**Background**

A builder of chip-making tools needs a pneumatic vacuum angle valve to isolate its pumping lines. A leak spoils a batch, and a valve that stays open when the air supply fails lets gas flow back into the tool. We are a machining and welding shop for vacuum hardware.

**Goals**

- Opens fully on compressed air at 4.1 to 8.3 bar gauge; shuts by itself when the air is lost, in any position.
- Works from atmosphere down to 1e-8 mbar. Helium leak stays below 1e-9 mbar l/s, also with 1 bar across the shut valve in either direction.
- The open passage is nowhere under 400 mm².
- Lasts 1 million cycles.
- Shows by eye, without power, whether it is open.
- Seals that touch the vacuum can be changed with hand tools while the ports stay clamped in the line.

**Constraints**

- Ports to ISO 2861: KF40 below (55 mm outside, 41.2 mm recess), KF25 at the side (40 mm outside, 26.2 mm recess), at 90 degrees. The pipework fixes the side port's axis 40.5 mm above the lower face, and its face 61 mm from the lower port's axis.
- At most 130 mm high from the lower face, open or shut, and 80 mm wide across the side port's axis. The space above is free during service.
- At most 1.2 kg, as the pipework carries it.
- The 6.35 x 4 mm polyurethane air tube is pushed on by hand opposite the side port, 50 to 80 mm from the lower port's axis. A snagged tube pulls sideways with 20 N. Some sites use other tube, so the end connection must be exchangeable.
- The line is baked at 150 °C with the air tube off.
- 1,500 a year, at a works cost of 220 euros or less.
- We have no equipment for forming tube; such work is bought in. One fitter does the final assembly at a bench, without dedicated fixtures.

## Design

## What the forces have to do

The valve must shut without air, so stored force closes it and air only opens it. Two cases size the spring and the piston.

**Shut.** A 3.53 mm FKM ring needs an estimated 330 N to squeeze it until metal meets metal. Atmosphere under the shut poppet lifts it on the 35 mm seal circle (96 N), but atmosphere inside the 34.5 mm mean diameter of the bellows pushes back with 94 N. Less than 3 N is left to resist.

**Open, at 4.1 bar.** Air must beat the compressed spring, the bellows, the vacuum load and the drag of the seals.

## Keeping sliding seals out of the vacuum

| Choice | Taken | Rejected | Why it loses |
|---|---|---|---|
| Seal of the moving stem | Metal bellows | Sliding O-ring | 2 x 10 mm x 1 million cycles = 20 km of rubbing at the vacuum boundary |
| Place of the spring | Inside the bellows | Above the piston | The same spring, even sunk 6 mm into the piston, gives 106 + 43.5 - 1.7 - 6 = 142 mm, and the limit is 130; a flatter one would still put 785 N on the cover |
| Body | Stock tube with turned and milled flanges, welded | Cut from one block | 95.5 x 69 x 73 mm is 3.8 kg of stainless stock, against the cost aim |
| Side branch | Turned foot in a round window | Collar pulled from the tube | Forming we would have to buy in |
| Actuator housing | Aluminium | Stainless steel | About 60 cm³ x 5.2 g/cm³ adds 0.31 kg: 1.36 kg in all |
| Piston bore | 60 mm | 55 mm | 2,222 mm² x 0.41 MPa = 911 N, 63 N short of the need |

## Spring against piston

The spring is 67.5 mm long when free, and 53.5 mm fitted. At 32.7 N/mm it gives 14 x 32.7 = 458 N shut and 24 x 32.7 = 785 N open. The stretched bellows takes off 9 N when shut, and adds 34 N when open.

Full opening takes 785 + 34 + 94 N of vacuum load and an estimated 61 N of drag: 974 N. The 60 mm bore less the 14 mm stem is 2,673 mm², so 4.1 bar gives about 1,095 N.

At 8.3 bar the piston pulls with 2,219 N. The weakest section of the stem is a relief with a 4.6 mm root: 2,219 / 16.6 mm² = 134 MPa, besides the tightening. The stem's 17 mm foot stops against the guide bush after 10 mm, so neither the thin cover nor the bellows acts as a stop.

## Passage and seat

The side tube's 24 mm bore gives 452 mm² and is the narrowest place. The 30 mm seat bore gives 707 mm², and the 10 mm lift opens about 940 mm² round its edge.

The seat is flat and is faced after welding, since welding can distort it. The O-ring sits in a dovetail 2.8 mm deep, which squeezes it 21%. The groove's 3.06 mm throat holds the ring in while the poppet is lifted out.

## A body that stays in the line

Four bolts clamp the actuator to the body. Their load goes through the bellows ring, because a 0.2 mm gap stays open between housing and top flange. The bonnet seal is therefore squeezed 23% to a metal stop, however hard the bolts are tightened. The actuator lifts out with bellows and poppet; the 44 mm poppet passes the 52.4 mm throat.

A long bush guides the stem, and only the piston's seal touches the cylinder. The room inside the bellows breathes through a groove under the housing, which also reveals a leaking stem seal.

Air enters the square base and reaches the piston's underside through two crossing drillings. A 22 mm adapter puts the start of the tube 34.5 + 22 + 4.5 = 61 mm from the axis. Its 10-32 port takes other fittings.

## Pieces and how they are made

At 1,500 a year, bar, tube and sheet with standard cutters serve the cost aim better than castings with their own tooling.

| Piece | Material | Process | What it asks of the shape |
|---|---|---|---|
| Shell | 304L | Stock tube, milled window | Round window, 30.1 mm |
| Seat flange | 304L | Turned | Thin lip that centres the tube and melts in as filler |
| Side flange | 304L | Turned, foot coped and blended | Round foot, 30 mm |
| Top flange | 304L | Turned, milled, tapped | Weld neck and the same lip |
| Poppet | 316L | Turned; dovetail milled | Entry hole for the cutter |
| Bellows ring | 316L | Turned | Thin weld lip |
| Bellows | 316L | Hydroformed, bought in | Cuffs to weld |
| Stem | 17-4PH | Turned | Thread reliefs, seal lead-in |
| Guide bush | Bronze CuSn12 | Turned | Flange that seats the spring |
| Spring | Spring steel | Coiled, ground, shot peened | Clear of solid when open |
| Housing | 6061-T6 | Turned and milled, anodised | Cutter radii at the ribs |
| Piston | 6061-T6 | Turned, anodised | Chamfered edges |
| Cover | 6061-T6 | Laser cut, anodised | 1 mm sheet |
| Air adapter | Stainless 303 | Turned from hexagon | 11 mm across flats |
| Air fitting | Brass C360 | Turned from hexagon | 8 mm across flats |
| Label | PET | Die cut | Round corners |

Bought: seven FKM O-rings, M6 nut and washer, four 10-32 bolts with lock washers, four 2-56 cover screws, and the air tube.

## Putting a loaded spring together by hand

1. Weld top, side and seat flanges to the shell; face the seat, clean and leak test.
2. Screw the stem into the poppet; weld the bellows to poppet and ring.
3. Fit stem seal and bush into the housing. Put hub seal and spring over the stem, then the housing.
4. Fit piston, washer and nut. The stem's 16 mm of top thread exceeds the 14 mm of preload, so the nut draws the spring down without a fixture. A key in the stem's end keeps the bellows from twisting.
5. Fit the cover, then the bonnet and poppet seals.
6. Bolt the unit into the body; add adapter, fitting, tube and label.

## Check against the brief

| Target | Verdict |
|---|---|
| Opens at 4.1 to 8.3 bar | Met by calculation: 1,095 N against 974 N at the low end |
| Shuts without air, any position | Not shown yet: 446 N against 330 + 61 N and at most 10 N of weight leaves 45 N, before the spring's tolerance and the bake |
| 1 bar either way | To be tested: 446 N calculated at worst, against 330 N for the seal and 61 N of drag |
| 1e-8 mbar, helium leak | To be tested |
| Passage 400 mm² | Met: 452 mm² |
| 1 million cycles | To be tested; bellows estimated at 3 million on average; spring fatigue, and wear of the stem and piston seals over 20 km, still to be worked out |
| Shows its position | Met: the stem stands 9 mm above the cover when open |
| Seal change in the line | Met: four bolts |
| Ports and their places | Met: KF40 and KF25, 40.5 and 61 mm |
| 130 mm high, 80 mm wide | Met: 106.4 mm shut, 114.2 mm open; 69 mm wide |
| 1.2 kg | Met: 1.05 kg |
| Tube pushed on at 50 to 80 mm, exchangeable | Met: barb from 61 to 68 mm |
| 20 N sideways | Met: 57 MPa in the adapter's relief and 49 MPa in the fitting's; tightening adds about 100 MPa to each, and they yield at about 240 and 310 MPa |
| Bake at 150 °C | To be tested; the housing should stay under 120 °C, but the spring sits in the baked body |
| 220 euros | Not costed; served by stock tube, turned parts and a plain aluminium housing, but to be priced at 1,500 a year before release |
| One fitter, no fixtures | Met: the nut loads the spring |

Weak spots, of which the first two stay open:

- The last of the closing stroke has only 446 - 330 - 61 - 10 = 45 N in hand, so seal hardness and drag matter. The spring's tolerance and its loss of load in the bake must be set against this before release; if they use it up, the spring needs more preload, within the 121 N spare at opening.
- The open spring reaches about 890 MPa, and needs shot peening to last. Its wire grade must be chosen, and its fatigue between about 520 and 890 MPa calculated.
- The small side port governs the flow, whatever the seat could pass.

design.py (build123d, millimetres) builds the pieces and their assembly, and ends with product, the parts list, where each made piece names the folder of its shop programs. Its other words: bodies: what moves as one, the first standing still; joins: how the copies of a body hold; joints: a tree, each at 0 in the pose drawn; stops: copies that meet at the end of a range; springs: their two ends; order: each copy with the way it comes from, and how far; show: about six seconds of the product at work; yearly: how many are made in a year; spec: the ratings, loads, sizes and flows of such a product; tolerances: datums, sizes and fits that matter, by piece.

FILE: design.py
"""Pneumatic right-angle vacuum valve: bellows sealed, air opens it and a spring shuts it."""
from math import degrees, radians, tan

from build123d import *


# Port faces to ISO 2861 (KF)
KF40_D, KF40_RECESS = 55, 41.2
KF25_D, KF25_RECESS = 40, 26.2
KF_DEPTH, KF_RIM, KF_ANGLE = 2.5, 3, 15

# Threads: major diameter, pitch, tap drill
NO10, NO10_PITCH, NO10_CORE = 4.83, 0.794, 4.1  # 10-32 UNF
NO2, NO2_PITCH, NO2_CORE = 2.18, 0.454, 1.8  # 2-56 UNC
M6, M6_PITCH = 6, 1
M6_FINE, M6_FINE_CORE = 0.75, 5.25
M8, M8_PITCH, M8_CORE = 8, 1.25, 6.8
EDGE, CHAMFER = 0.3, 0.5
LEAD_IN = (0.6, 1.6)  # across and along, where a seal passes

# Welded body
SHELL_D, WALL = 60, 1.5
SHELL_Z, SHELL_H = 15, 44.5
BOWL_Z, BOWL_R = 8.5, 4.5
NECK_D, NECK_BORE = 44, 36
SEAT_Z, SEAT_D, SEAT_BORE, SEAT_T, SEAT_SKIM = 11.5, 47, 30, 2, 0.4
SIDE_Z, SIDE_X, SIDE_D = 40.5, 61, 27
COLLAR_X, COLLAR_R, COLLAR_BEAD = 33.5, 3, 0.2
COLLAR_D = 30  # the collar is cut on the side flange and welded into the shell, not pulled from it
FOOT_X, FLARE_D, FLARE_L = 24, 28, 4
BEAD_W, BEAD_H, BEAD_LAP, BEAD_PLAY = 2.5, 0.4, 0.8, 0.1
SQUARE, CORNER = 69, 6
FLANGE_T, FLANGE_NECK = 11.5, 2
BOLT_PITCH, LOCK_D, LOCK_T = 56.5, 9, 0.6
BOLT_HOLE, BOLT_L = 5.3, 19.05

# Bonnet joint
RECESS_D, RECESS_H, RECESS_LEAD, REGISTER_PLAY = 63, 5.5, 1, 0.1
PILOT_D, PILOT_H, THROAT_D = 52, 3.5, 52.4
BONNET_CORD, BONNET_GLAND_D, BONNET_GLAND_H = 3, 59.6, 2.3
RING_T, LIP_T = 2.5, 0.35
CLAMP_GAP = 0.2  # the bolts' whole load goes through the bellows ring

# Housing, cover and label
BASE_T, HOUSING_H, CYLINDER_D = 9.5, 31, 67.5
SCREW_PITCH, COVER_HOLE, RIB_R, RIB_BLEND = 46.5, 9, 2.4, 3.2
COVER_T, SCREW_HOLE, SCREW_L, SCREW_TAP, SCREW_DRILL = 1, 2.5, 6.35, 6.5, 8.5
LABEL_W, LABEL_H, LABEL_R, LABEL_T, LABEL_Z = 40, 15, 2.5, 0.15, 96

# Inside the housing
BORE, FLOOR_H, FLOOR_HOLE = 60, 8.6, 14.3
GALLERY_D, GALLERY_H, BUSH_SEAT_D, BUSH_SEAT_H = 34, 2.5, 20, 5
STEM_CORD, STEM_GLAND_D, STEM_GLAND_H = 2, 17.25, 2.6
AIR_X, AIR_D, AIR_DEPTH = -21, 3, 15.5
VENT_W, VENT_H = 3, 0.8

# Poppet, bellows and spring
STROKE = 10
POPPET_D, POPPET_T = 44, 4
BOSS_D, BOSS_H, BOSS_TAP, BOSS_DRILL = 17, 18, 12.5, 14.5
SEAL_D, SEAL_ID, SEAL_CORD = 35, 31.34, 3.53  # AS568-218; 330 N squeeze it 21% to the metal stop
DOVETAIL_W, DOVETAIL_H, DOVETAIL_ANGLE, DOVETAIL_R, ENTRY_D = 6, 2.8, 60, 0.2, 6.2
BELLOWS_OD, BELLOWS_ID, BELLOWS_FREE, PLY = 40, 29, 46.5, 0.1
CUFF_L, CUFF_PLAY = 2, 0.02
SPRING_OD, SPRING_WIRE, SPRING_FREE = 26.5, 4, 67.5  # 460 N shut, 785 N open

# Stem, bush and piston
STEM_D, STEM_PLAY = 14, 0.05
FOOT_H, FOOT_AF, FLAT_H, FOOT_STUD = 8, 15, 5.5, 10.5
FOOT_RELIEF, NUT_RELIEF = (6.3, 2.5), (4.6, 2)  # root and width
KEY_AF, KEY_DEPTH, KEY_DRILL, KEY_MOUTH = 3, 3.5, 4.5, 3.7
GUIDE_D, BUSH_FLANGE_D, BUSH_FLANGE_T, BUSH_GRIP, END_PLAY = 17.5, 26, 1.5, 0.04, 0.2
PISTON_T, PISTON_WEB, PISTON_HOLE, PISTON_GAP = 10, 4, 6.05, 0.7
PISTON_PLAY = 0.5  # the bush guides the piston, and only its seal touches the bore
PISTON_CORD, GROOVE_D, GROOVE_W = 3, 55, 3.8
HUB_CORD, HUB_GLAND_D, HUB_GLAND_H = 1.5, 8.3, 2
NUT_ROOM_D, WASHER_D, WASHER_HOLE, WASHER_T = 20, 12, 6.4, 1.6

# Air adapter, barbed fitting and tube
ADAPTER_AF, ADAPTER_L, ADAPTER_NOSE, ADAPTER_TURN = 11, 22, 1.5, 20
FITTING_AF, FITTING_L, FITTING_COLLAR_D, FITTING_COLLAR_L = 8, 4.5, 7.8, 1.2
TUBE_OD, TUBE_ID, TUBE_L = 6.35, 4, 10
ADAPTER_STUD, ADAPTER_SEAT_D, FITTING_STUD = 9, 9, 7
ADAPTER_RELIEF, FITTING_RELIEF, AIRWAY = (5, 1.5), (3.8, 1.5), 2
ADAPTER_CORD, ADAPTER_GLAND_D, ADAPTER_GLAND_H = 1, 8, 0.75
PORT_TAP, PORT_DRILL, PORT_GLAND_D, PORT_GLAND_H = 10.5, 16, 7, 0.95
PORT_SEAL_ID, PORT_CORD = 4.5, 1.2
BARB_D, BARB_TIP_D, BARB_L, BARB_CONE = 4.8, 3.6, 7, 3.5

# Places that follow from these, valve shut
FLANGE_Z = SHELL_Z + SHELL_H + FLANGE_NECK
BASE_Z = FLANGE_Z + FLANGE_T + CLAMP_GAP
COVER_Z = BASE_Z + HOUSING_H
RING_Z = FLANGE_Z + FLANGE_T - RECESS_H
BUSH_Z = RING_Z + RING_T + GALLERY_H
SPIGOT_H = BASE_Z - (RING_Z + RING_T)
PORT_H = BASE_T / 2
STEM_Z = SEAT_Z + BOSS_H
BELLOWS_Z = SEAT_Z + POPPET_T
BELLOWS_L = RING_Z - PILOT_H - BELLOWS_Z
SPRING_Z = BELLOWS_Z + CUFF_L
SPRING_L = BUSH_Z - BUSH_FLANGE_T - SPRING_Z
GUIDE_L = BUSH_Z - (STEM_Z + FOOT_H + STROKE)
PISTON_Z = BASE_Z + FLOOR_H + PISTON_GAP
SHOULDER_H = PISTON_Z - STEM_Z
THREAD_H = SHOULDER_H + PISTON_WEB + WASHER_T
STEM_L = COVER_Z - STEM_Z  # its tip rises through the cover and shows that the valve is open
SIDE_L = SIDE_X - COLLAR_X
BLEND_L = SIDE_X - SHELL_D / 2 - COLLAR_R - EDGE
LABEL_WRAP = degrees(2 * LABEL_W / (CYLINDER_D + LABEL_T))

UP = (Align.CENTER, Align.CENTER, Align.MIN)
DOWN = (Align.CENTER, Align.CENTER, Align.MAX)
SIDE_PORT = Plane.YZ.shift_origin((0, 0, SIDE_Z - SHELL_Z))
BOLTS = GridLocations(BOLT_PITCH, BOLT_PITCH, 2, 2).locations
SCREWS = GridLocations(SCREW_PITCH, SCREW_PITCH, 2, 2).locations


def corners(sketch, *places):
    """The sketch's vertices at these places."""
    return [sketch.vertices().sort_by_distance((*place, 0))[0] for place in places]


def kf_profile(outside, recess, bore, neck):
    """A KF flange's half section from bore to neck, its sealing face at 0."""
    back = KF_RIM + (outside - neck) / 2 * tan(radians(KF_ANGLE))
    return [(bore / 2, KF_DEPTH), (recess / 2, KF_DEPTH), (recess / 2, 0),
            (outside / 2, 0), (outside / 2, KF_RIM), (neck / 2, back)]


def weld_end(d, joint, way):
    """The half section of a seam's bead: a lip that centres the tube, and is melted in as the filler."""
    outer, bore, crown, end = d / 2, (d + BEAD_PLAY) / 2, d / 2 + BEAD_H, joint + way * BEAD_LAP
    with BuildSketch() as bead:
        with BuildLine():
            lip = Polyline((outer, end - way * BEAD_W), (outer, joint), (bore, joint), (bore, end), (crown, end), (crown, joint))
            TangentArc(lip @ 1, lip @ 0, tangent=lip % 1)
        make_face()
    return bead.sketch


def relief(root, width, top):
    """The half section of a full-radius thread relief under this height."""
    with BuildSketch() as groove:
        with Locations(((root + width) / 2, top - width / 2)):
            Circle(width / 2)
    return groove.sketch


def stud_profile(d, root, length, bore):
    """The half section of a threaded stud under a shoulder at 0."""
    return [(bore / 2, -length), (root / 2, -length), (d / 2, (d - root) / 2 - length), (d / 2, 0)]


def square_outline():
    with BuildSketch() as outline:
        Rectangle(SQUARE, SQUARE)
        chamfer(outline.vertices(), CORNER)
    return outline.sketch


def ribbed_outline():
    with BuildSketch() as outline:
        Circle(CYLINDER_D / 2)
        with Locations(SCREWS):
            Circle(RIB_R)
        roots = [v for v in outline.vertices() if abs(Vector(v).length - CYLINDER_D / 2) < 0.001 and abs(v.Y) > RIB_R]
        fillet(roots, RIB_BLEND)  # the cutter's radius
    return outline.sketch


def point(d):
    """The length of a 140 degree drill's point."""
    return d / 2 / tan(radians(70))


def drilled(d, depth):
    """The room that a drill leaves, from its mouth along -z."""
    with BuildPart() as room:
        with BuildSketch(Plane.XZ):
            Polygon((0, 0), (0, -depth - point(d)), (d / 2, -depth), (d / 2, 0), align=None)
        revolve()
    return room.part


def make_shell():
    with BuildPart() as shell:
        add(sleeve(SHELL_D, SHELL_D - 2 * WALL, SHELL_H))
        with BuildSketch(SIDE_PORT):
            Circle((COLLAR_D + BEAD_PLAY) / 2)
        extrude(amount=COLLAR_X, mode=Mode.SUBTRACT)
    return shell.part


def make_seat_flange():
    """Its seat is sunk into the floor after welding, true to the bonnet register."""
    outer, inner, floor = SHELL_D / 2, SHELL_D / 2 - WALL, SEAT_Z + SEAT_SKIM
    throat, flare = SEAT_Z - SEAT_T, (NECK_BORE - SEAT_BORE) / 2
    with BuildPart() as flange:
        with BuildSketch(Plane.XZ) as half:
            with BuildLine():
                Polyline(*kf_profile(KF40_D, KF40_RECESS, NECK_BORE, NECK_D),  # KF40
                         (NECK_D / 2, BOWL_Z), (outer, BOWL_Z), (outer, SHELL_Z), (inner, SHELL_Z), (inner, floor),
                         (SEAT_D / 2, floor), (SEAT_D / 2, SEAT_Z), (SEAT_BORE / 2, SEAT_Z), (SEAT_BORE / 2, throat),
                         (NECK_BORE / 2, throat - flare), close=True)
            make_face()
            fillet(corners(half, (outer, BOWL_Z)), BOWL_R)
            fillet(corners(half, (inner, floor)), WALL)
            chamfer(corners(half, (SEAT_BORE / 2, SEAT_Z), (KF40_D / 2, 0)), EDGE)
            add(weld_end(SHELL_D, SHELL_Z, 1))
        revolve()
    return flange.part


def side_port_turned():
    """Flange, tube and collar in one, with the collar's foot still round."""
    outer, inner, end = SIDE_D / 2, SIDE_D / 2 - WALL, SIDE_X - FOOT_X
    with BuildPart() as port:
        with BuildSketch(Plane.XZ) as half:
            Polygon((outer, BLEND_L), (COLLAR_D / 2, BLEND_L), (COLLAR_D / 2, end), (FLARE_D / 2, end), (inner, end - FLARE_L),
                    *kf_profile(KF25_D, KF25_RECESS, 2 * inner, SIDE_D), align=None)  # KF25
            chamfer(corners(half, (KF25_D / 2, 0)), EDGE)
            with Locations((outer + COLLAR_R, BLEND_L)):
                Circle(COLLAR_R, mode=Mode.SUBTRACT)
            with BuildLine():
                bead = SagittaArc((outer, SIDE_L), (outer, SIDE_L - BEAD_W), COLLAR_BEAD)
                Line(bead @ 1, bead @ 0)
            make_face()
        revolve()
    return port.part


def make_side_flange():
    """Its foot is blended and coped, to lie flush in the shell's wall."""
    shell_axis = Location((0, 0, SIDE_X), (0, -90, 0))
    with BuildPart() as flange:
        Cylinder(SIDE_D / 2, SIDE_X, align=UP)
        with Locations(shell_axis):
            Cylinder(SHELL_D / 2, SHELL_H)
        fillet(flange.edges().filter_by(GeomType.BSPLINE), COLLAR_R)
        with Locations(shell_axis):
            Cylinder(SHELL_D / 2 - WALL, SHELL_H, mode=Mode.SUBTRACT)
        Cylinder(KF25_D, SIDE_L, align=UP)
        add(side_port_turned(), mode=Mode.INTERSECT)
    return flange.part


def make_top_flange():
    outer, inner = SHELL_D / 2, SHELL_D / 2 - WALL
    ledge = FLANGE_T - RECESS_H
    gland = ledge - BONNET_GLAND_H
    with BuildPart() as flange:
        extrude(square_outline(), FLANGE_T)
        with BuildSketch(Plane.XZ):  # weld neck
            Polygon((outer, 0), (inner, 0), (inner, -FLANGE_NECK), (outer, -FLANGE_NECK), align=None)
            add(weld_end(SHELL_D, -FLANGE_NECK, -1))
        revolve()
        with BuildSketch(Plane.XZ) as room:  # throat, seal gland and register
            Polygon((0, 0), (inner, 0), (THROAT_D / 2, WALL), (THROAT_D / 2, gland), (BONNET_GLAND_D / 2, gland),
                    (BONNET_GLAND_D / 2, ledge), (RECESS_D / 2, ledge), (RECESS_D / 2, FLANGE_T - LEAD_IN[1]),
                    (RECESS_D / 2 + RECESS_LEAD, FLANGE_T), (0, FLANGE_T), align=None)
            chamfer(corners(room, (THROAT_D / 2, gland)), EDGE)
        revolve(mode=Mode.SUBTRACT)
        with Locations(BOLTS):
            Hole(NO10 / 2)
    return flange.part


def make_housing():
    spigot = (RECESS_D - REGISTER_PLAY) / 2
    roof = GALLERY_H - SPIGOT_H
    seat = roof + BUSH_SEAT_H
    with BuildPart() as housing:
        extrude(square_outline(), BASE_T)
        extrude(ribbed_outline(), HOUSING_H)
        Cylinder(spigot, SPIGOT_H, align=DOWN)
        chamfer(housing.edges().sort_by(Axis.Z)[0], EDGE)
        with BuildSketch(Plane.XZ):  # vent gallery, bush seat, stem gland and cylinder
            Polygon((0, -SPIGOT_H), (GALLERY_D / 2, -SPIGOT_H), (GALLERY_D / 2, roof),
                    (BUSH_SEAT_D / 2 + CHAMFER, roof), (BUSH_SEAT_D / 2, roof + CHAMFER),
                    (BUSH_SEAT_D / 2, seat), (STEM_GLAND_D / 2 + EDGE, seat), (STEM_GLAND_D / 2, seat + CHAMFER),
                    (STEM_GLAND_D / 2, seat + STEM_GLAND_H), (FLOOR_HOLE / 2, seat + STEM_GLAND_H),
                    (FLOOR_HOLE / 2, FLOOR_H), (BORE / 2, FLOOR_H), (BORE / 2, HOUSING_H - LEAD_IN[1]),
                    (BORE / 2 + LEAD_IN[0], HOUSING_H), (0, HOUSING_H), align=None)
        revolve(mode=Mode.SUBTRACT)
        with Locations(BOLTS):
            Hole(BOLT_HOLE / 2)
        with Locations((0, 0, HOUSING_H)), Locations(SCREWS):
            Hole(NO2 / 2, SCREW_TAP)
            add(drilled(NO2_CORE, SCREW_DRILL), mode=Mode.SUBTRACT)
        with Locations(Plane((-SQUARE / 2, 0, PORT_H), z_dir=(-1, 0, 0))):  # air port, M6 x 0.75
            CounterBoreHole(M6 / 2, ADAPTER_GLAND_D / 2, ADAPTER_GLAND_H, PORT_TAP)
            add(drilled(M6_FINE_CORE, AIR_DEPTH), mode=Mode.SUBTRACT)
        with Locations((AIR_X, 0, FLOOR_H)):  # leads the air under the piston
            add(drilled(AIR_D, FLOOR_H - PORT_H), mode=Mode.SUBTRACT)
        with BuildSketch(Plane.XY.offset(-SPIGOT_H)):  # bellows vent and leak test groove
            SlotCenterPoint((0, SQUARE / 2), (0, GALLERY_D / 2), VENT_W)
        extrude(amount=SPIGOT_H + VENT_H, mode=Mode.SUBTRACT)
    return housing.part


def make_cover():
    with BuildPart() as cover:
        extrude(ribbed_outline(), COVER_T)
        Hole(COVER_HOLE / 2)
        with Locations(SCREWS):
            Hole(SCREW_HOLE / 2)
    return cover.part


def make_poppet():
    """The bellows' cuff fits over its step; its boss centres the spring and takes the stem in a blind thread."""
    step, back = (BELLOWS_ID - CUFF_PLAY) / 2, POPPET_T + CUFF_L
    with BuildPart() as poppet:
        with BuildSketch(Plane.XZ) as half:
            Polygon((0, 0), (POPPET_D / 2, 0), (POPPET_D / 2, POPPET_T), (step, POPPET_T), (step, back),
                    (BOSS_D / 2, back), (BOSS_D / 2, BOSS_H), (0, BOSS_H), align=None)
            chamfer(corners(half, (POPPET_D / 2, 0), (POPPET_D / 2, POPPET_T), (BOSS_D / 2, BOSS_H)), EDGE)
            with Locations((SEAL_D / 2, DOVETAIL_H / 2)):
                Trapezoid(DOVETAIL_W, DOVETAIL_H, DOVETAIL_ANGLE, rotation=180, mode=Mode.SUBTRACT)
            fillet(corners(half, ((SEAL_D - SEAL_CORD) / 2, 0), ((SEAL_D + SEAL_CORD) / 2, 0)), DOVETAIL_R)
        revolve()
        with Locations((0, SEAL_D / 2)):  # lets the cutter in, and vents the groove
            Hole(ENTRY_D / 2, DOVETAIL_H)
            Cone(ENTRY_D / 2 + EDGE, ENTRY_D / 2, EDGE, align=UP, mode=Mode.SUBTRACT)
        with Locations((0, 0, BOSS_H)):
            CounterSinkHole(M8 / 2, M8 / 2 + EDGE, BOSS_TAP, 90)
            add(drilled(M8_CORE, BOSS_DRILL), mode=Mode.SUBTRACT)
    return poppet.part


def make_stem():
    """Its top thread is longer than the spring's preload, so the nut draws the spring down and lets it off."""
    rod = (STEM_D - STEM_PLAY) / 2
    with BuildPart() as stem:
        with BuildSketch(Plane.XZ) as half:
            Polygon(*stud_profile(M8, FOOT_RELIEF[0], FOOT_STUD, 0), (BOSS_D / 2, 0), (BOSS_D / 2, FOOT_H), (rod, FOOT_H),
                    (rod, SHOULDER_H - LEAD_IN[1]), (rod - LEAD_IN[0], SHOULDER_H), (M6 / 2, SHOULDER_H),
                    (M6 / 2, STEM_L), (0, STEM_L), align=None)
            chamfer(corners(half, (BOSS_D / 2, 0), (BOSS_D / 2, FOOT_H)), EDGE)
            chamfer(corners(half, (M6 / 2, STEM_L)), (M6 - NUT_RELIEF[0]) / 2)
            add([relief(*FOOT_RELIEF, 0), relief(*NUT_RELIEF, THREAD_H)], mode=Mode.SUBTRACT)
        revolve()
        with GridLocations(0, FOOT_AF + BOSS_D, 1, 2):  # spanner flats
            Box(BOSS_D, BOSS_D, FLAT_H, align=UP, mode=Mode.SUBTRACT)
        with Locations((0, 0, STEM_L)):
            CounterSinkHole(KEY_AF / 2, KEY_MOUTH / 2, KEY_DEPTH, 60)
            add(drilled(KEY_AF, KEY_DRILL), mode=Mode.SUBTRACT)
        with BuildSketch(Plane.XY.offset(STEM_L)):  # a hexagon key, ISO 2936, holds the stem while the nut is turned
            RegularPolygon((KEY_AF + STEM_PLAY) / 2, 6, major_radius=False)
        extrude(amount=-KEY_DEPTH, mode=Mode.SUBTRACT)
    return stem.part


def make_bellows_ring():
    """The bellows' cuff fits over its thin weld lip."""
    rim, lip = (RECESS_D - REGISTER_PLAY) / 2, (BELLOWS_ID - CUFF_PLAY) / 2
    with BuildPart() as ring:
        with BuildSketch(Plane.XZ) as half:
            Polygon((lip - LIP_T, -PILOT_H - CUFF_L), (lip, -PILOT_H - CUFF_L), (lip, -PILOT_H), (PILOT_D / 2, -PILOT_H),
                    (PILOT_D / 2, 0), (rim, 0), (rim, RING_T), (lip - LIP_T, RING_T), align=None)
            chamfer(corners(half, (PILOT_D / 2, -PILOT_H)), RECESS_LEAD)
            chamfer(corners(half, (rim, 0), (rim, RING_T)), EDGE)
        revolve()
    return ring.part


def make_guide_bush():
    """Its flange seats the spring, its top shuts the stem gland and its lower end stops the stroke."""
    seat, top = (BUSH_SEAT_D + BUSH_GRIP) / 2, BUSH_SEAT_H - END_PLAY
    with BuildPart() as bush:
        with BuildSketch(Plane.XZ) as half:
            Polygon((STEM_D / 2, -GUIDE_L), (GUIDE_D / 2, -GUIDE_L), (GUIDE_D / 2, -BUSH_FLANGE_T),
                    (BUSH_FLANGE_D / 2, -BUSH_FLANGE_T), (BUSH_FLANGE_D / 2, 0), (seat, 0), (seat, top),
                    (STEM_D / 2, top), align=None)
            chamfer(corners(half, (STEM_D / 2, -GUIDE_L), (GUIDE_D / 2, -GUIDE_L)), EDGE)
            chamfer(corners(half, (seat, top)), CHAMFER)
        revolve()
    return bush.part


def make_piston():
    rim, land = (BORE - PISTON_PLAY) / 2, (PISTON_T - GROOVE_W) / 2
    with BuildPart() as piston:
        with BuildSketch(Plane.XZ) as half:
            Polygon((HUB_GLAND_D / 2, 0), (rim, 0), (rim, land), (GROOVE_D / 2, land), (GROOVE_D / 2, land + GROOVE_W),
                    (rim, land + GROOVE_W), (rim, PISTON_T), (NUT_ROOM_D / 2, PISTON_T), (NUT_ROOM_D / 2, PISTON_WEB),
                    (PISTON_HOLE / 2, PISTON_WEB), (PISTON_HOLE / 2, HUB_GLAND_H), (HUB_GLAND_D / 2, HUB_GLAND_H),
                    align=None)
            chamfer(corners(half, (rim, 0), (rim, PISTON_T), (NUT_ROOM_D / 2, PISTON_T), (HUB_GLAND_D / 2, 0)), EDGE)
        revolve()
    return piston.part


def make_air_adapter():
    nose = ADAPTER_AF / 2 - CHAMFER
    with BuildPart() as adapter:
        with BuildSketch(Plane.XZ):
            Polygon(*stud_profile(M6, ADAPTER_RELIEF[0], ADAPTER_STUD, AIRWAY),  # M6 x 0.75
                    (ADAPTER_SEAT_D / 2, 0), (ADAPTER_SEAT_D / 2, CHAMFER),  # seats on the housing alone
                    (nose + ADAPTER_NOSE, CHAMFER), (nose + ADAPTER_NOSE, ADAPTER_L - ADAPTER_NOSE),
                    (nose, ADAPTER_L), (AIRWAY / 2, ADAPTER_L), align=None)
            add(relief(*ADAPTER_RELIEF, 0), mode=Mode.SUBTRACT)
        revolve()
        with BuildSketch():
            RegularPolygon(ADAPTER_AF / 2, 6, major_radius=False)
        extrude(amount=ADAPTER_L, both=True, mode=Mode.INTERSECT)
        with Locations((0, 0, ADAPTER_L)):  # air port, 10-32 UNF
            CounterBoreHole(NO10 / 2, PORT_GLAND_D / 2, PORT_GLAND_H, PORT_TAP)
            add(drilled(NO10_CORE, PORT_DRILL), mode=Mode.SUBTRACT)
    return adapter.part


def make_air_fitting():
    collar, tip = FITTING_COLLAR_D / 2, FITTING_L + BARB_L
    crest = collar + CHAMFER / tan(radians(30))
    with BuildPart() as fitting:
        with BuildSketch(Plane.XZ):
            Polygon(*stud_profile(NO10, FITTING_RELIEF[0], FITTING_STUD, AIRWAY),  # 10-32 UNF
                    (collar, 0), (collar, FITTING_COLLAR_L), (crest, FITTING_COLLAR_L + CHAMFER),
                    (crest, FITTING_L - CHAMFER), (collar, FITTING_L), (TUBE_ID / 2, FITTING_L),
                    (TUBE_ID / 2, tip - BARB_CONE), (BARB_D / 2, tip - BARB_CONE),  # barb for 1/4 inch tube
                    (BARB_TIP_D / 2, tip), (AIRWAY / 2, tip), align=None)
            add(relief(*FITTING_RELIEF, 0), mode=Mode.SUBTRACT)
        revolve()
        with BuildSketch():
            RegularPolygon(FITTING_AF / 2, 6, major_radius=False)
        extrude(amount=tip, both=True, mode=Mode.INTERSECT)
    return fitting.part


def make_label():
    with BuildPart() as label:
        with BuildSketch(Plane.XZ.rotated((0, 0, -90 - LABEL_WRAP / 2))):
            with Locations(((CYLINDER_D + LABEL_T) / 2, 0)):
                Rectangle(LABEL_T, LABEL_H)
        revolve(revolution_arc=LABEL_WRAP)
        fillet(label.edges().sort_by(SortBy.LENGTH)[:4], LABEL_R)
    return label.part


def sleeve(outside, inside, length):
    with BuildPart() as tube:
        Cylinder(outside / 2, length, align=UP)
        Hole(inside / 2)
    return tube.part


def make_bellows():
    return sleeve(BELLOWS_OD, BELLOWS_ID, BELLOWS_L)  # the room that its folds and two cuffs take


def make_spring():
    return sleeve(SPRING_OD, SPRING_OD - 2 * SPRING_WIRE, SPRING_L)  # the room that its coils take


def make_air_tube():
    return sleeve(TUBE_OD, TUBE_ID, TUBE_L)


def make_lock_washer():
    return sleeve(LOCK_D, BOLT_HOLE, LOCK_T)


def make_piston_washer():
    return sleeve(WASHER_D, WASHER_HOLE, WASHER_T)


def make_o_ring(bore, cord):
    with BuildPart() as ring:
        Torus((bore + cord) / 2, cord / 2)
    return ring.part


def make_piston_nut(flats=10, height=5.2):
    with BuildPart() as nut:
        with BuildSketch():
            RegularPolygon(flats / 2, 6, major_radius=False)
        extrude(amount=height)
        Hole(M6 / 2)
    return nut.part


def make_bonnet_bolt(head=7.9, key=4, socket=2.5, knurl=0.25, teeth=36):
    with BuildPart() as bolt:
        Cylinder(head / 2, NO10, align=UP)
        chamfer(bolt.edges().sort_by(Axis.Z)[-1], CHAMFER)
        with PolarLocations(head / 2, teeth):
            Box(knurl, knurl, NO10, rotation=(0, 0, 45), align=UP, mode=Mode.SUBTRACT)
        with BuildSketch(Plane.XY.offset(NO10)):
            RegularPolygon(key / 2, 6, major_radius=False)
        extrude(amount=-socket, mode=Mode.SUBTRACT)
        Cylinder(NO10 / 2, BOLT_L, align=DOWN)
    return bolt.part


def make_cover_screw(head=4.2, height=1.2, dome=1, key=1.3, socket=0.8):
    with BuildPart() as screw:
        Cylinder(head / 2, height, align=UP)
        fillet(screw.edges().sort_by(Axis.Z)[-1], dome)
        with BuildSketch(Plane.XY.offset(height)):
            RegularPolygon(key / 2, 6, major_radius=False)
        extrude(amount=-socket, mode=Mode.SUBTRACT)
        Cylinder(NO2 / 2, SCREW_L, align=DOWN)
    return screw.part


def on_air_line(distance):
    """A place on the air port's axis, this far out from the base."""
    return Pos(-SQUARE / 2 - distance, 0, BASE_Z + PORT_H) * Rot(0, -90, 0) * Rot(0, 0, ADAPTER_TURN)


# O-rings by bore and cord, 75 Shore A; stem seal, piston seal and bush run in PFPE grease
O_RINGS = {
    "Poppet seal": (SEAL_ID, SEAL_CORD),
    "Bonnet seal": (PILOT_D - 1, BONNET_CORD),  # clings to the pilot while the actuator goes in
    "Stem seal": (STEM_D, STEM_CORD),
    "Piston seal": (GROOVE_D, PISTON_CORD),
    "Hub seal": (M6, HUB_CORD),
    "Adapter seal": (M6, ADAPTER_CORD),
    "Port seal": (PORT_SEAL_ID, PORT_CORD),
}

if __name__ == "__main__":
    seal = {name: make_o_ring(*size) for name, size in O_RINGS.items()}
    bolt, lock_washer, screw = make_bonnet_bolt(), make_lock_washer(), make_cover_screw()
    assembly = Compound(children=[
        Pos(0, 0, SHELL_Z) * make_shell(),  # Shell-1
        Pos(0, 0, 0) * make_seat_flange(),  # Seat flange-1
        Location((SIDE_X, 0, SIDE_Z), (0, -90, 0)) * make_side_flange(),  # Side flange-1
        Pos(0, 0, FLANGE_Z) * make_top_flange(),  # Top flange-1
        Pos(0, 0, SEAT_Z) * make_poppet(),  # Poppet-1
        Pos(0, 0, SEAT_Z + DOVETAIL_H / 2) * seal["Poppet seal"],  # Poppet seal-1
        Pos(0, 0, STEM_Z) * make_stem(),  # Stem-1
        Pos(0, 0, BELLOWS_Z) * make_bellows(),  # Bellows-1
        Pos(0, 0, RING_Z) * make_bellows_ring(),  # Bellows ring-1
        Pos(0, 0, RING_Z - BONNET_GLAND_H / 2) * seal["Bonnet seal"],  # Bonnet seal-1
        Pos(0, 0, SPRING_Z) * make_spring(),  # Spring-1
        Pos(0, 0, BUSH_Z) * make_guide_bush(),  # Guide bush-1
        Pos(0, 0, BUSH_Z + BUSH_SEAT_H + STEM_GLAND_H / 2) * seal["Stem seal"],  # Stem seal-1
        Pos(0, 0, BASE_Z) * make_housing(),  # Housing-1
        Pos(0, 0, PISTON_Z) * make_piston(),  # Piston-1
        Pos(0, 0, PISTON_Z + PISTON_T / 2) * seal["Piston seal"],  # Piston seal-1
        Pos(0, 0, PISTON_Z + HUB_GLAND_H / 2) * seal["Hub seal"],  # Hub seal-1
        Pos(0, 0, PISTON_Z + PISTON_WEB) * make_piston_washer(),  # Piston washer-1
        Pos(0, 0, PISTON_Z + PISTON_WEB + WASHER_T) * make_piston_nut(),  # Piston nut, thread lock-1
        Pos(0, 0, COVER_Z) * make_cover(),  # Cover-1
        *[Pos(0, 0, COVER_Z + COVER_T) * place * screw for place in SCREWS],  # Cover screw, thread lock
        *[Pos(0, 0, BASE_Z + BASE_T) * place * lock_washer for place in BOLTS],  # Lock washer
        *[Pos(0, 0, BASE_Z + BASE_T + LOCK_T) * place * bolt for place in BOLTS],  # Bonnet bolt
        on_air_line(0) * make_air_adapter(),  # Air adapter-1
        on_air_line(ADAPTER_L) * make_air_fitting(),  # Air fitting-1
        on_air_line(-ADAPTER_GLAND_H / 2) * seal["Adapter seal"],  # Adapter seal-1
        on_air_line(ADAPTER_L - PORT_GLAND_H / 2) * seal["Port seal"],  # Port seal-1
        on_air_line(ADAPTER_L + FITTING_L) * make_air_tube(),  # Air tube-1
        Pos(0, 0, LABEL_Z) * make_label(),  # Label-1
    ])


def made(folder, material, finish, **more):
    return {"folder": folder, "material": material, "finish": finish, **more}


def thread(male, d, pitch, start, end):
    return {"male": male, "d": d, "pitch": pitch, "from": start, "to": end}


def stud(d, pitch, undercut, length):
    return thread(True, d, pitch, [0, 0, -undercut[1]], [0, 0, -length])


def four(piece):
    return [f"{piece}-{n}" for n in range(1, 5)]


def put(copies, way, travel):
    return {"put": [copies] if isinstance(copies, str) else copies, "from": way, "travel": travel}


ABOVE, BELOW, LEFT, RIGHT = [0, 0, 1], [0, 0, -1], [-1, 0, 0], [1, 0, 0]
RED, STEEL = "#8c1c24 anodised aluminium", "stainless steel"

product = {
    "name": "Pneumatic vacuum angle valve",
    "yearly": 1500,
    "pieces": {
        "Shell": made("shell", "stainless steel 304L", STEEL),
        "Seat flange": made("seat_flange", "stainless steel 304L", STEEL),
        "Side flange": made("side_flange", "stainless steel 304L", STEEL),
        "Top flange": made("top_flange", "stainless steel 304L", STEEL),
        "Poppet": made("poppet", "stainless steel 316L", STEEL, threads=[
            thread(False, M8, M8_PITCH, [0, 0, BOSS_H], [0, 0, BOSS_H - BOSS_TAP])]),
        "Stem": made("stem", "stainless steel 17-4PH", STEEL, threads=[
            stud(M8, M8_PITCH, FOOT_RELIEF, FOOT_STUD), thread(True, M6, M6_PITCH, [0, 0, STEM_L], [0, 0, THREAD_H])]),
        "Bellows": made("bellows", "stainless steel 316L", STEEL),
        "Bellows ring": made("bellows_ring", "stainless steel 316L", STEEL),
        "Spring": made("spring", "spring steel", "blackened steel"),
        "Guide bush": made("guide_bush", "bronze CuSn12", "bronze"),
        "Housing": made("housing", "aluminium 6061-T6", RED, threads=[
            thread(False, M6, M6_FINE, [ADAPTER_GLAND_H - SQUARE / 2, 0, PORT_H], [PORT_TAP - SQUARE / 2, 0, PORT_H])]),
        "Piston": made("piston", "aluminium 6061-T6", "grey anodised aluminium"),
        "Cover": made("cover", "aluminium 6061-T6", RED),
        "Air adapter": made("air_adapter", "stainless steel 303", STEEL, threads=[
            stud(M6, M6_FINE, ADAPTER_RELIEF, ADAPTER_STUD),
            thread(False, NO10, NO10_PITCH, [0, 0, ADAPTER_L - PORT_GLAND_H], [0, 0, ADAPTER_L - PORT_TAP])]),
        "Air fitting": made("air_fitting", "brass C360", "brass", threads=[stud(NO10, NO10_PITCH, FITTING_RELIEF, FITTING_STUD)]),
        "Label": made("label", "PET", "white plastic"),
        **{name: {"bought": f"ORING {bore:g}x{cord:g}", "material": "rubber FKM"} for name, (bore, cord) in O_RINGS.items()},
        "Piston washer": {"bought": "ISO7089 M6", "material": "stainless steel 304"},
        "Piston nut, thread lock": {"bought": "ISO4032 M6", "material": "stainless steel 304"},
        "Bonnet bolt": {"bought": "socket head cap screw 10-32 x 3/4, ASME B18.3", "material": "stainless steel 304",
                        "finish": STEEL, "threads": [thread(True, NO10, NO10_PITCH, [0, 0, 0], [0, 0, -BOLT_L])]},
        "Cover screw, thread lock": {
            "bought": "button head screw 2-56 x 1/4, ASME B18.3", "material": "stainless steel 304",
            "finish": STEEL, "threads": [thread(True, NO2, NO2_PITCH, [0, 0, 0], [0, 0, -SCREW_L])]},
        "Lock washer": {"bought": "serrated lock washer 5.3 x 9 x 0.6", "material": "stainless steel 304", "finish": STEEL},
        "Air tube": {"bought": "polyurethane air tube 1/4 inch", "material": "TPU", "finish": "white plastic"},
    },
    "bodies": {
        "body": ["Shell-1"],
        "poppet": ["Poppet-1", "Poppet seal-1", "Stem-1", "Piston-1", "Piston seal-1", "Hub seal-1",
                   "Piston washer-1", "Piston nut, thread lock-1"],
    },
    "joins": [
        ["Seat flange-1", "Shell-1", "weld"],  # the body's seams: automatic TIG, full penetration
        ["Side flange-1", "Shell-1", "weld"],  # from inside, in a jig that sets the port square
        ["Top flange-1", "Shell-1", "weld"],
        # Both cuffs are laser welded all round on their spigots; the moving one is the bellows' end under "springs"
        ["Bellows-1", "Bellows ring-1", "weld"],
        ["Guide bush-1", "Housing-1", "press"],
        ["Air tube-1", "Air fitting-1", "press"],  # stretched over the barb
        ["Label-1", "Housing-1", "glue"],  # self-adhesive
    ],
    "joints": [{"name": "lift", "type": "slide", "on": "body", "moves": "poppet",
                "at": [0, 0, BUSH_Z], "axis": [0, 0, 1], "range": [0, STROKE]}],
    "stops": [{"joint": "lift", "at": 0, "between": ["Poppet-1", "Seat flange-1"]},
              {"joint": "lift", "at": STROKE, "between": ["Stem-1", "Guide bush-1"]}],
    "springs": [
        {"copy": "Spring-1", "from": ["poppet", [0, 0, SPRING_Z]], "to": ["body", [0, 0, SPRING_Z + SPRING_L]]},
        # The bellows is a seal, not a return spring: it pulls 9 N when shut and pushes 34 N when open
        {"copy": "Bellows-1", "from": ["poppet", [0, 0, BELLOWS_Z]], "to": ["body", [0, 0, BELLOWS_Z + BELLOWS_L]]},
    ],
    # O-rings are stretched or pressed into their grooves, the hub seal over a thimble on the thread
    # N m: stem 12, with thread lock for 200 C; piston nut 4, against the key; bonnet bolts 3; adapter 2; fitting 0.8
    "order": [
        {"put": ["Shell-1"]}, put("Top flange-1", ABOVE, 20), put("Side flange-1", RIGHT, 20), put("Seat flange-1", BELOW, 20),
        {"group": "cylinder", "steps": [{"put": ["Housing-1"]}, put("Stem seal-1", BELOW, 15), put("Guide bush-1", BELOW, 15)]},
        {"group": "piston", "steps": [{"put": ["Piston-1"]}, put("Piston seal-1", ABOVE, 15)]},
        {"group": "actuator", "steps": [
            {"put": ["Poppet-1"]}, put("Stem-1", ABOVE, 15), put("Bellows-1", ABOVE, 95), put("Bellows ring-1", ABOVE, 45),
            put("Hub seal-1", ABOVE, 25), put("Spring-1", ABOVE, 95), put("@cylinder", ABOVE, 65), put("@piston", ABOVE, 30),
            put("Piston washer-1", ABOVE, 25), put("Piston nut, thread lock-1", ABOVE, 25),
            put("Cover-1", ABOVE, 15), put(four("Cover screw, thread lock"), ABOVE, 15),
            put("Bonnet seal-1", BELOW, 65), put("Poppet seal-1", BELOW, 15)]},
        put("@actuator", ABOVE, 70), put(four("Lock washer"), ABOVE, 30), put(four("Bonnet bolt"), ABOVE, 45),
        put("Adapter seal-1", LEFT, 10), put("Air adapter-1", LEFT, 15),
        put("Port seal-1", LEFT, 10), put("Air fitting-1", LEFT, 15), put("Air tube-1", LEFT, 15),
        put("Label-1", [0, -1, 0], 15),
    ],
    "show": [{"move": {"lift": lift}, "seconds": 1.5} for lift in (STROKE, 0, STROKE, 0)],
    "tolerances": {
        "Shell": {"general": "ISO 2768-fH", "datums": [[(SHELL_D - WALL) / 2, 0, SHELL_H]],
                  "features": [{"at": [(SHELL_D - WALL) / 2, 0, SIDE_Z - SHELL_Z + (COLLAR_D + BEAD_PLAY) / 2], "size": "H10"}]},
        "Side flange": {"general": "ISO 2768-fH", "datums": [[KF25_D / 2 - KF_RIM, 0, 0]],
                        "features": [{"at": [COLLAR_D / 2, 0, SIDE_X - (SHELL_D - WALL) / 2], "size": "h9"}]},
        "Seat flange": {"general": "ISO 2768-fH", "datums": [[(SHELL_D - WALL) / 2, 0, SHELL_Z]],
                        "features": [{"at": [(SHELL_D + BEAD_PLAY) / 2, 0, SHELL_Z + BEAD_LAP / 2], "size": "H9"},
                                     {"at": [SEAL_D / 2, 0, SEAT_Z], "place": 0.05, "ra": 0.4}]},
        "Top flange": {"general": "ISO 2768-fH", "datums": [[(RECESS_D + BONNET_GLAND_D) / 4, 0, RING_Z - FLANGE_Z]],
                       "features": [{"at": [(SHELL_D + BEAD_PLAY) / 2, 0, -FLANGE_NECK - BEAD_LAP / 2], "size": "H9"},
                                    {"at": [RECESS_D / 2, 0, RING_Z - FLANGE_Z + RING_T], "size": "H8"},
                                    {"at": [(PILOT_D + BONNET_CORD) / 2, 0, RING_Z - FLANGE_Z - BONNET_GLAND_H],
                                     "place": 0.05, "ra": 0.4}]},
        "Housing": {"general": "ISO 2768-fH",
                    "datums": [[BORE / 2, 0, -SPIGOT_H], [BUSH_SEAT_D / 2, 0, BUSH_SEAT_H / 2]],
                    "features": [{"at": [BUSH_SEAT_D / 2, 0, BUSH_SEAT_H / 2], "size": "H6"},
                                 {"at": [STEM_GLAND_D / 2, 0, FLOOR_H - STEM_GLAND_H], "size": "H8", "ra": 0.8},
                                 {"at": [(RECESS_D - REGISTER_PLAY) / 2, 0, -SPIGOT_H / 2], "size": "h8"},
                                 {"at": [BORE / 2, 0, FLOOR_H + STROKE], "size": "H8", "position": 0.05, "ra": 0.4}]},
        "Guide bush": {"general": "ISO 2768-fH", "datums": [[(BUSH_SEAT_D + BUSH_FLANGE_D) / 4, 0, 0]],
                       "features": [{"at": [(BUSH_SEAT_D + BUSH_GRIP) / 2, 0, BUSH_SEAT_H / 2], "size": "h6"},
                                    {"at": [STEM_D / 2, 0, 0], "size": "H7", "ra": 0.8}]},
        "Bellows ring": {"general": "ISO 2768-fH", "datums": [[PILOT_D / 2, 0, RING_T]],
                         "features": [{"at": [(RECESS_D - REGISTER_PLAY) / 2, 0, RING_T / 2], "size": "h8"},
                                      {"at": [(BELLOWS_ID - CUFF_PLAY) / 2, 0, -PILOT_H - CUFF_L / 2], "size": "h8"},
                                      {"at": [(PILOT_D + BONNET_CORD) / 2, 0, 0], "place": 0.05, "ra": 0.4}]},
        "Poppet": {"general": "ISO 2768-fH", "datums": [[BOSS_D / 2, 0, 0]],
                   "features": [{"at": [(BELLOWS_ID - CUFF_PLAY) / 2, 0, POPPET_T + CUFF_L / 2], "size": "h8"},
                                {"at": [SEAL_D / 2, 0, DOVETAIL_H], "place": 0.025, "ra": 0.4}]},
        "Stem": {"general": "ISO 2768-fH", "datums": [[STEM_D / 2, 0, 0]],
                 "features": [{"at": [(STEM_D - STEM_PLAY) / 2, 0, SHOULDER_H - STROKE], "size": "h7", "ra": 0.4},
                              {"at": [M6 / 2, 0, SHOULDER_H + HUB_GLAND_H], "size": "h8", "ra": 0.8}]},
        "Piston": {"general": "ISO 2768-fH", "datums": [[BORE / 4, 0, 0], [PISTON_HOLE / 2, 0, PISTON_WEB - CHAMFER]],
                   "features": [{"at": [PISTON_HOLE / 2, 0, PISTON_WEB - CHAMFER], "size": "H7"},
                                {"at": [(BORE - PISTON_PLAY) / 2, 0, HUB_GLAND_H], "size": "h8", "position": 0.03},
                                {"at": [GROOVE_D / 2, 0, PISTON_T / 2], "size": "h8", "position": 0.03, "ra": 0.8}]},
    },
    "spec": {
        "mates": [["Seat flange-1", "KF40 flange", [0, 0, 0], BELOW], ["Side flange-1", "KF25 flange", [SIDE_X, 0, SIDE_Z], RIGHT]],
        "vacuum": ["Shell-1", "Seat flange-1", "Side flange-1", "Top flange-1", "Poppet-1", "Bellows-1", "Bellows ring-1",
                   "Poppet seal-1", "Bonnet seal-1"],
        "mbar": 1e-8, "bake_c": 150, "celsius": [5, 70], "grams": 1050,  # only the body is baked, with the air tube off
        "loads": [{"in": "Housing-1", "bar": 8.3}, {"in": "Shell-1", "bar": 1}],
        "flows": [{"of": "vacuum", "bar": 1, "in": [SIDE_X - 4, 0, SIDE_Z], "out": [0, 0, 4],
                   "open": {"lift": STROKE}, "shut": {"lift": 0}},
                  {"of": "air", "bar": 8.3, "in": [-SQUARE / 2 - ADAPTER_L - FITTING_L, 0, BASE_Z + PORT_H],
                   "out": [AIR_X, 0, PISTON_Z - PISTON_GAP / 2]}],
        # Air at 4.1 bar lifts with 1095 N, against 820 N of spring and bellows and 155 N of vacuum load and seal drag
        "work": [{"drive": "lift", "by": "fluid", "out": "lift", "travel": STROKE, "newtons": 155, "rated": 1095}],
    },
}
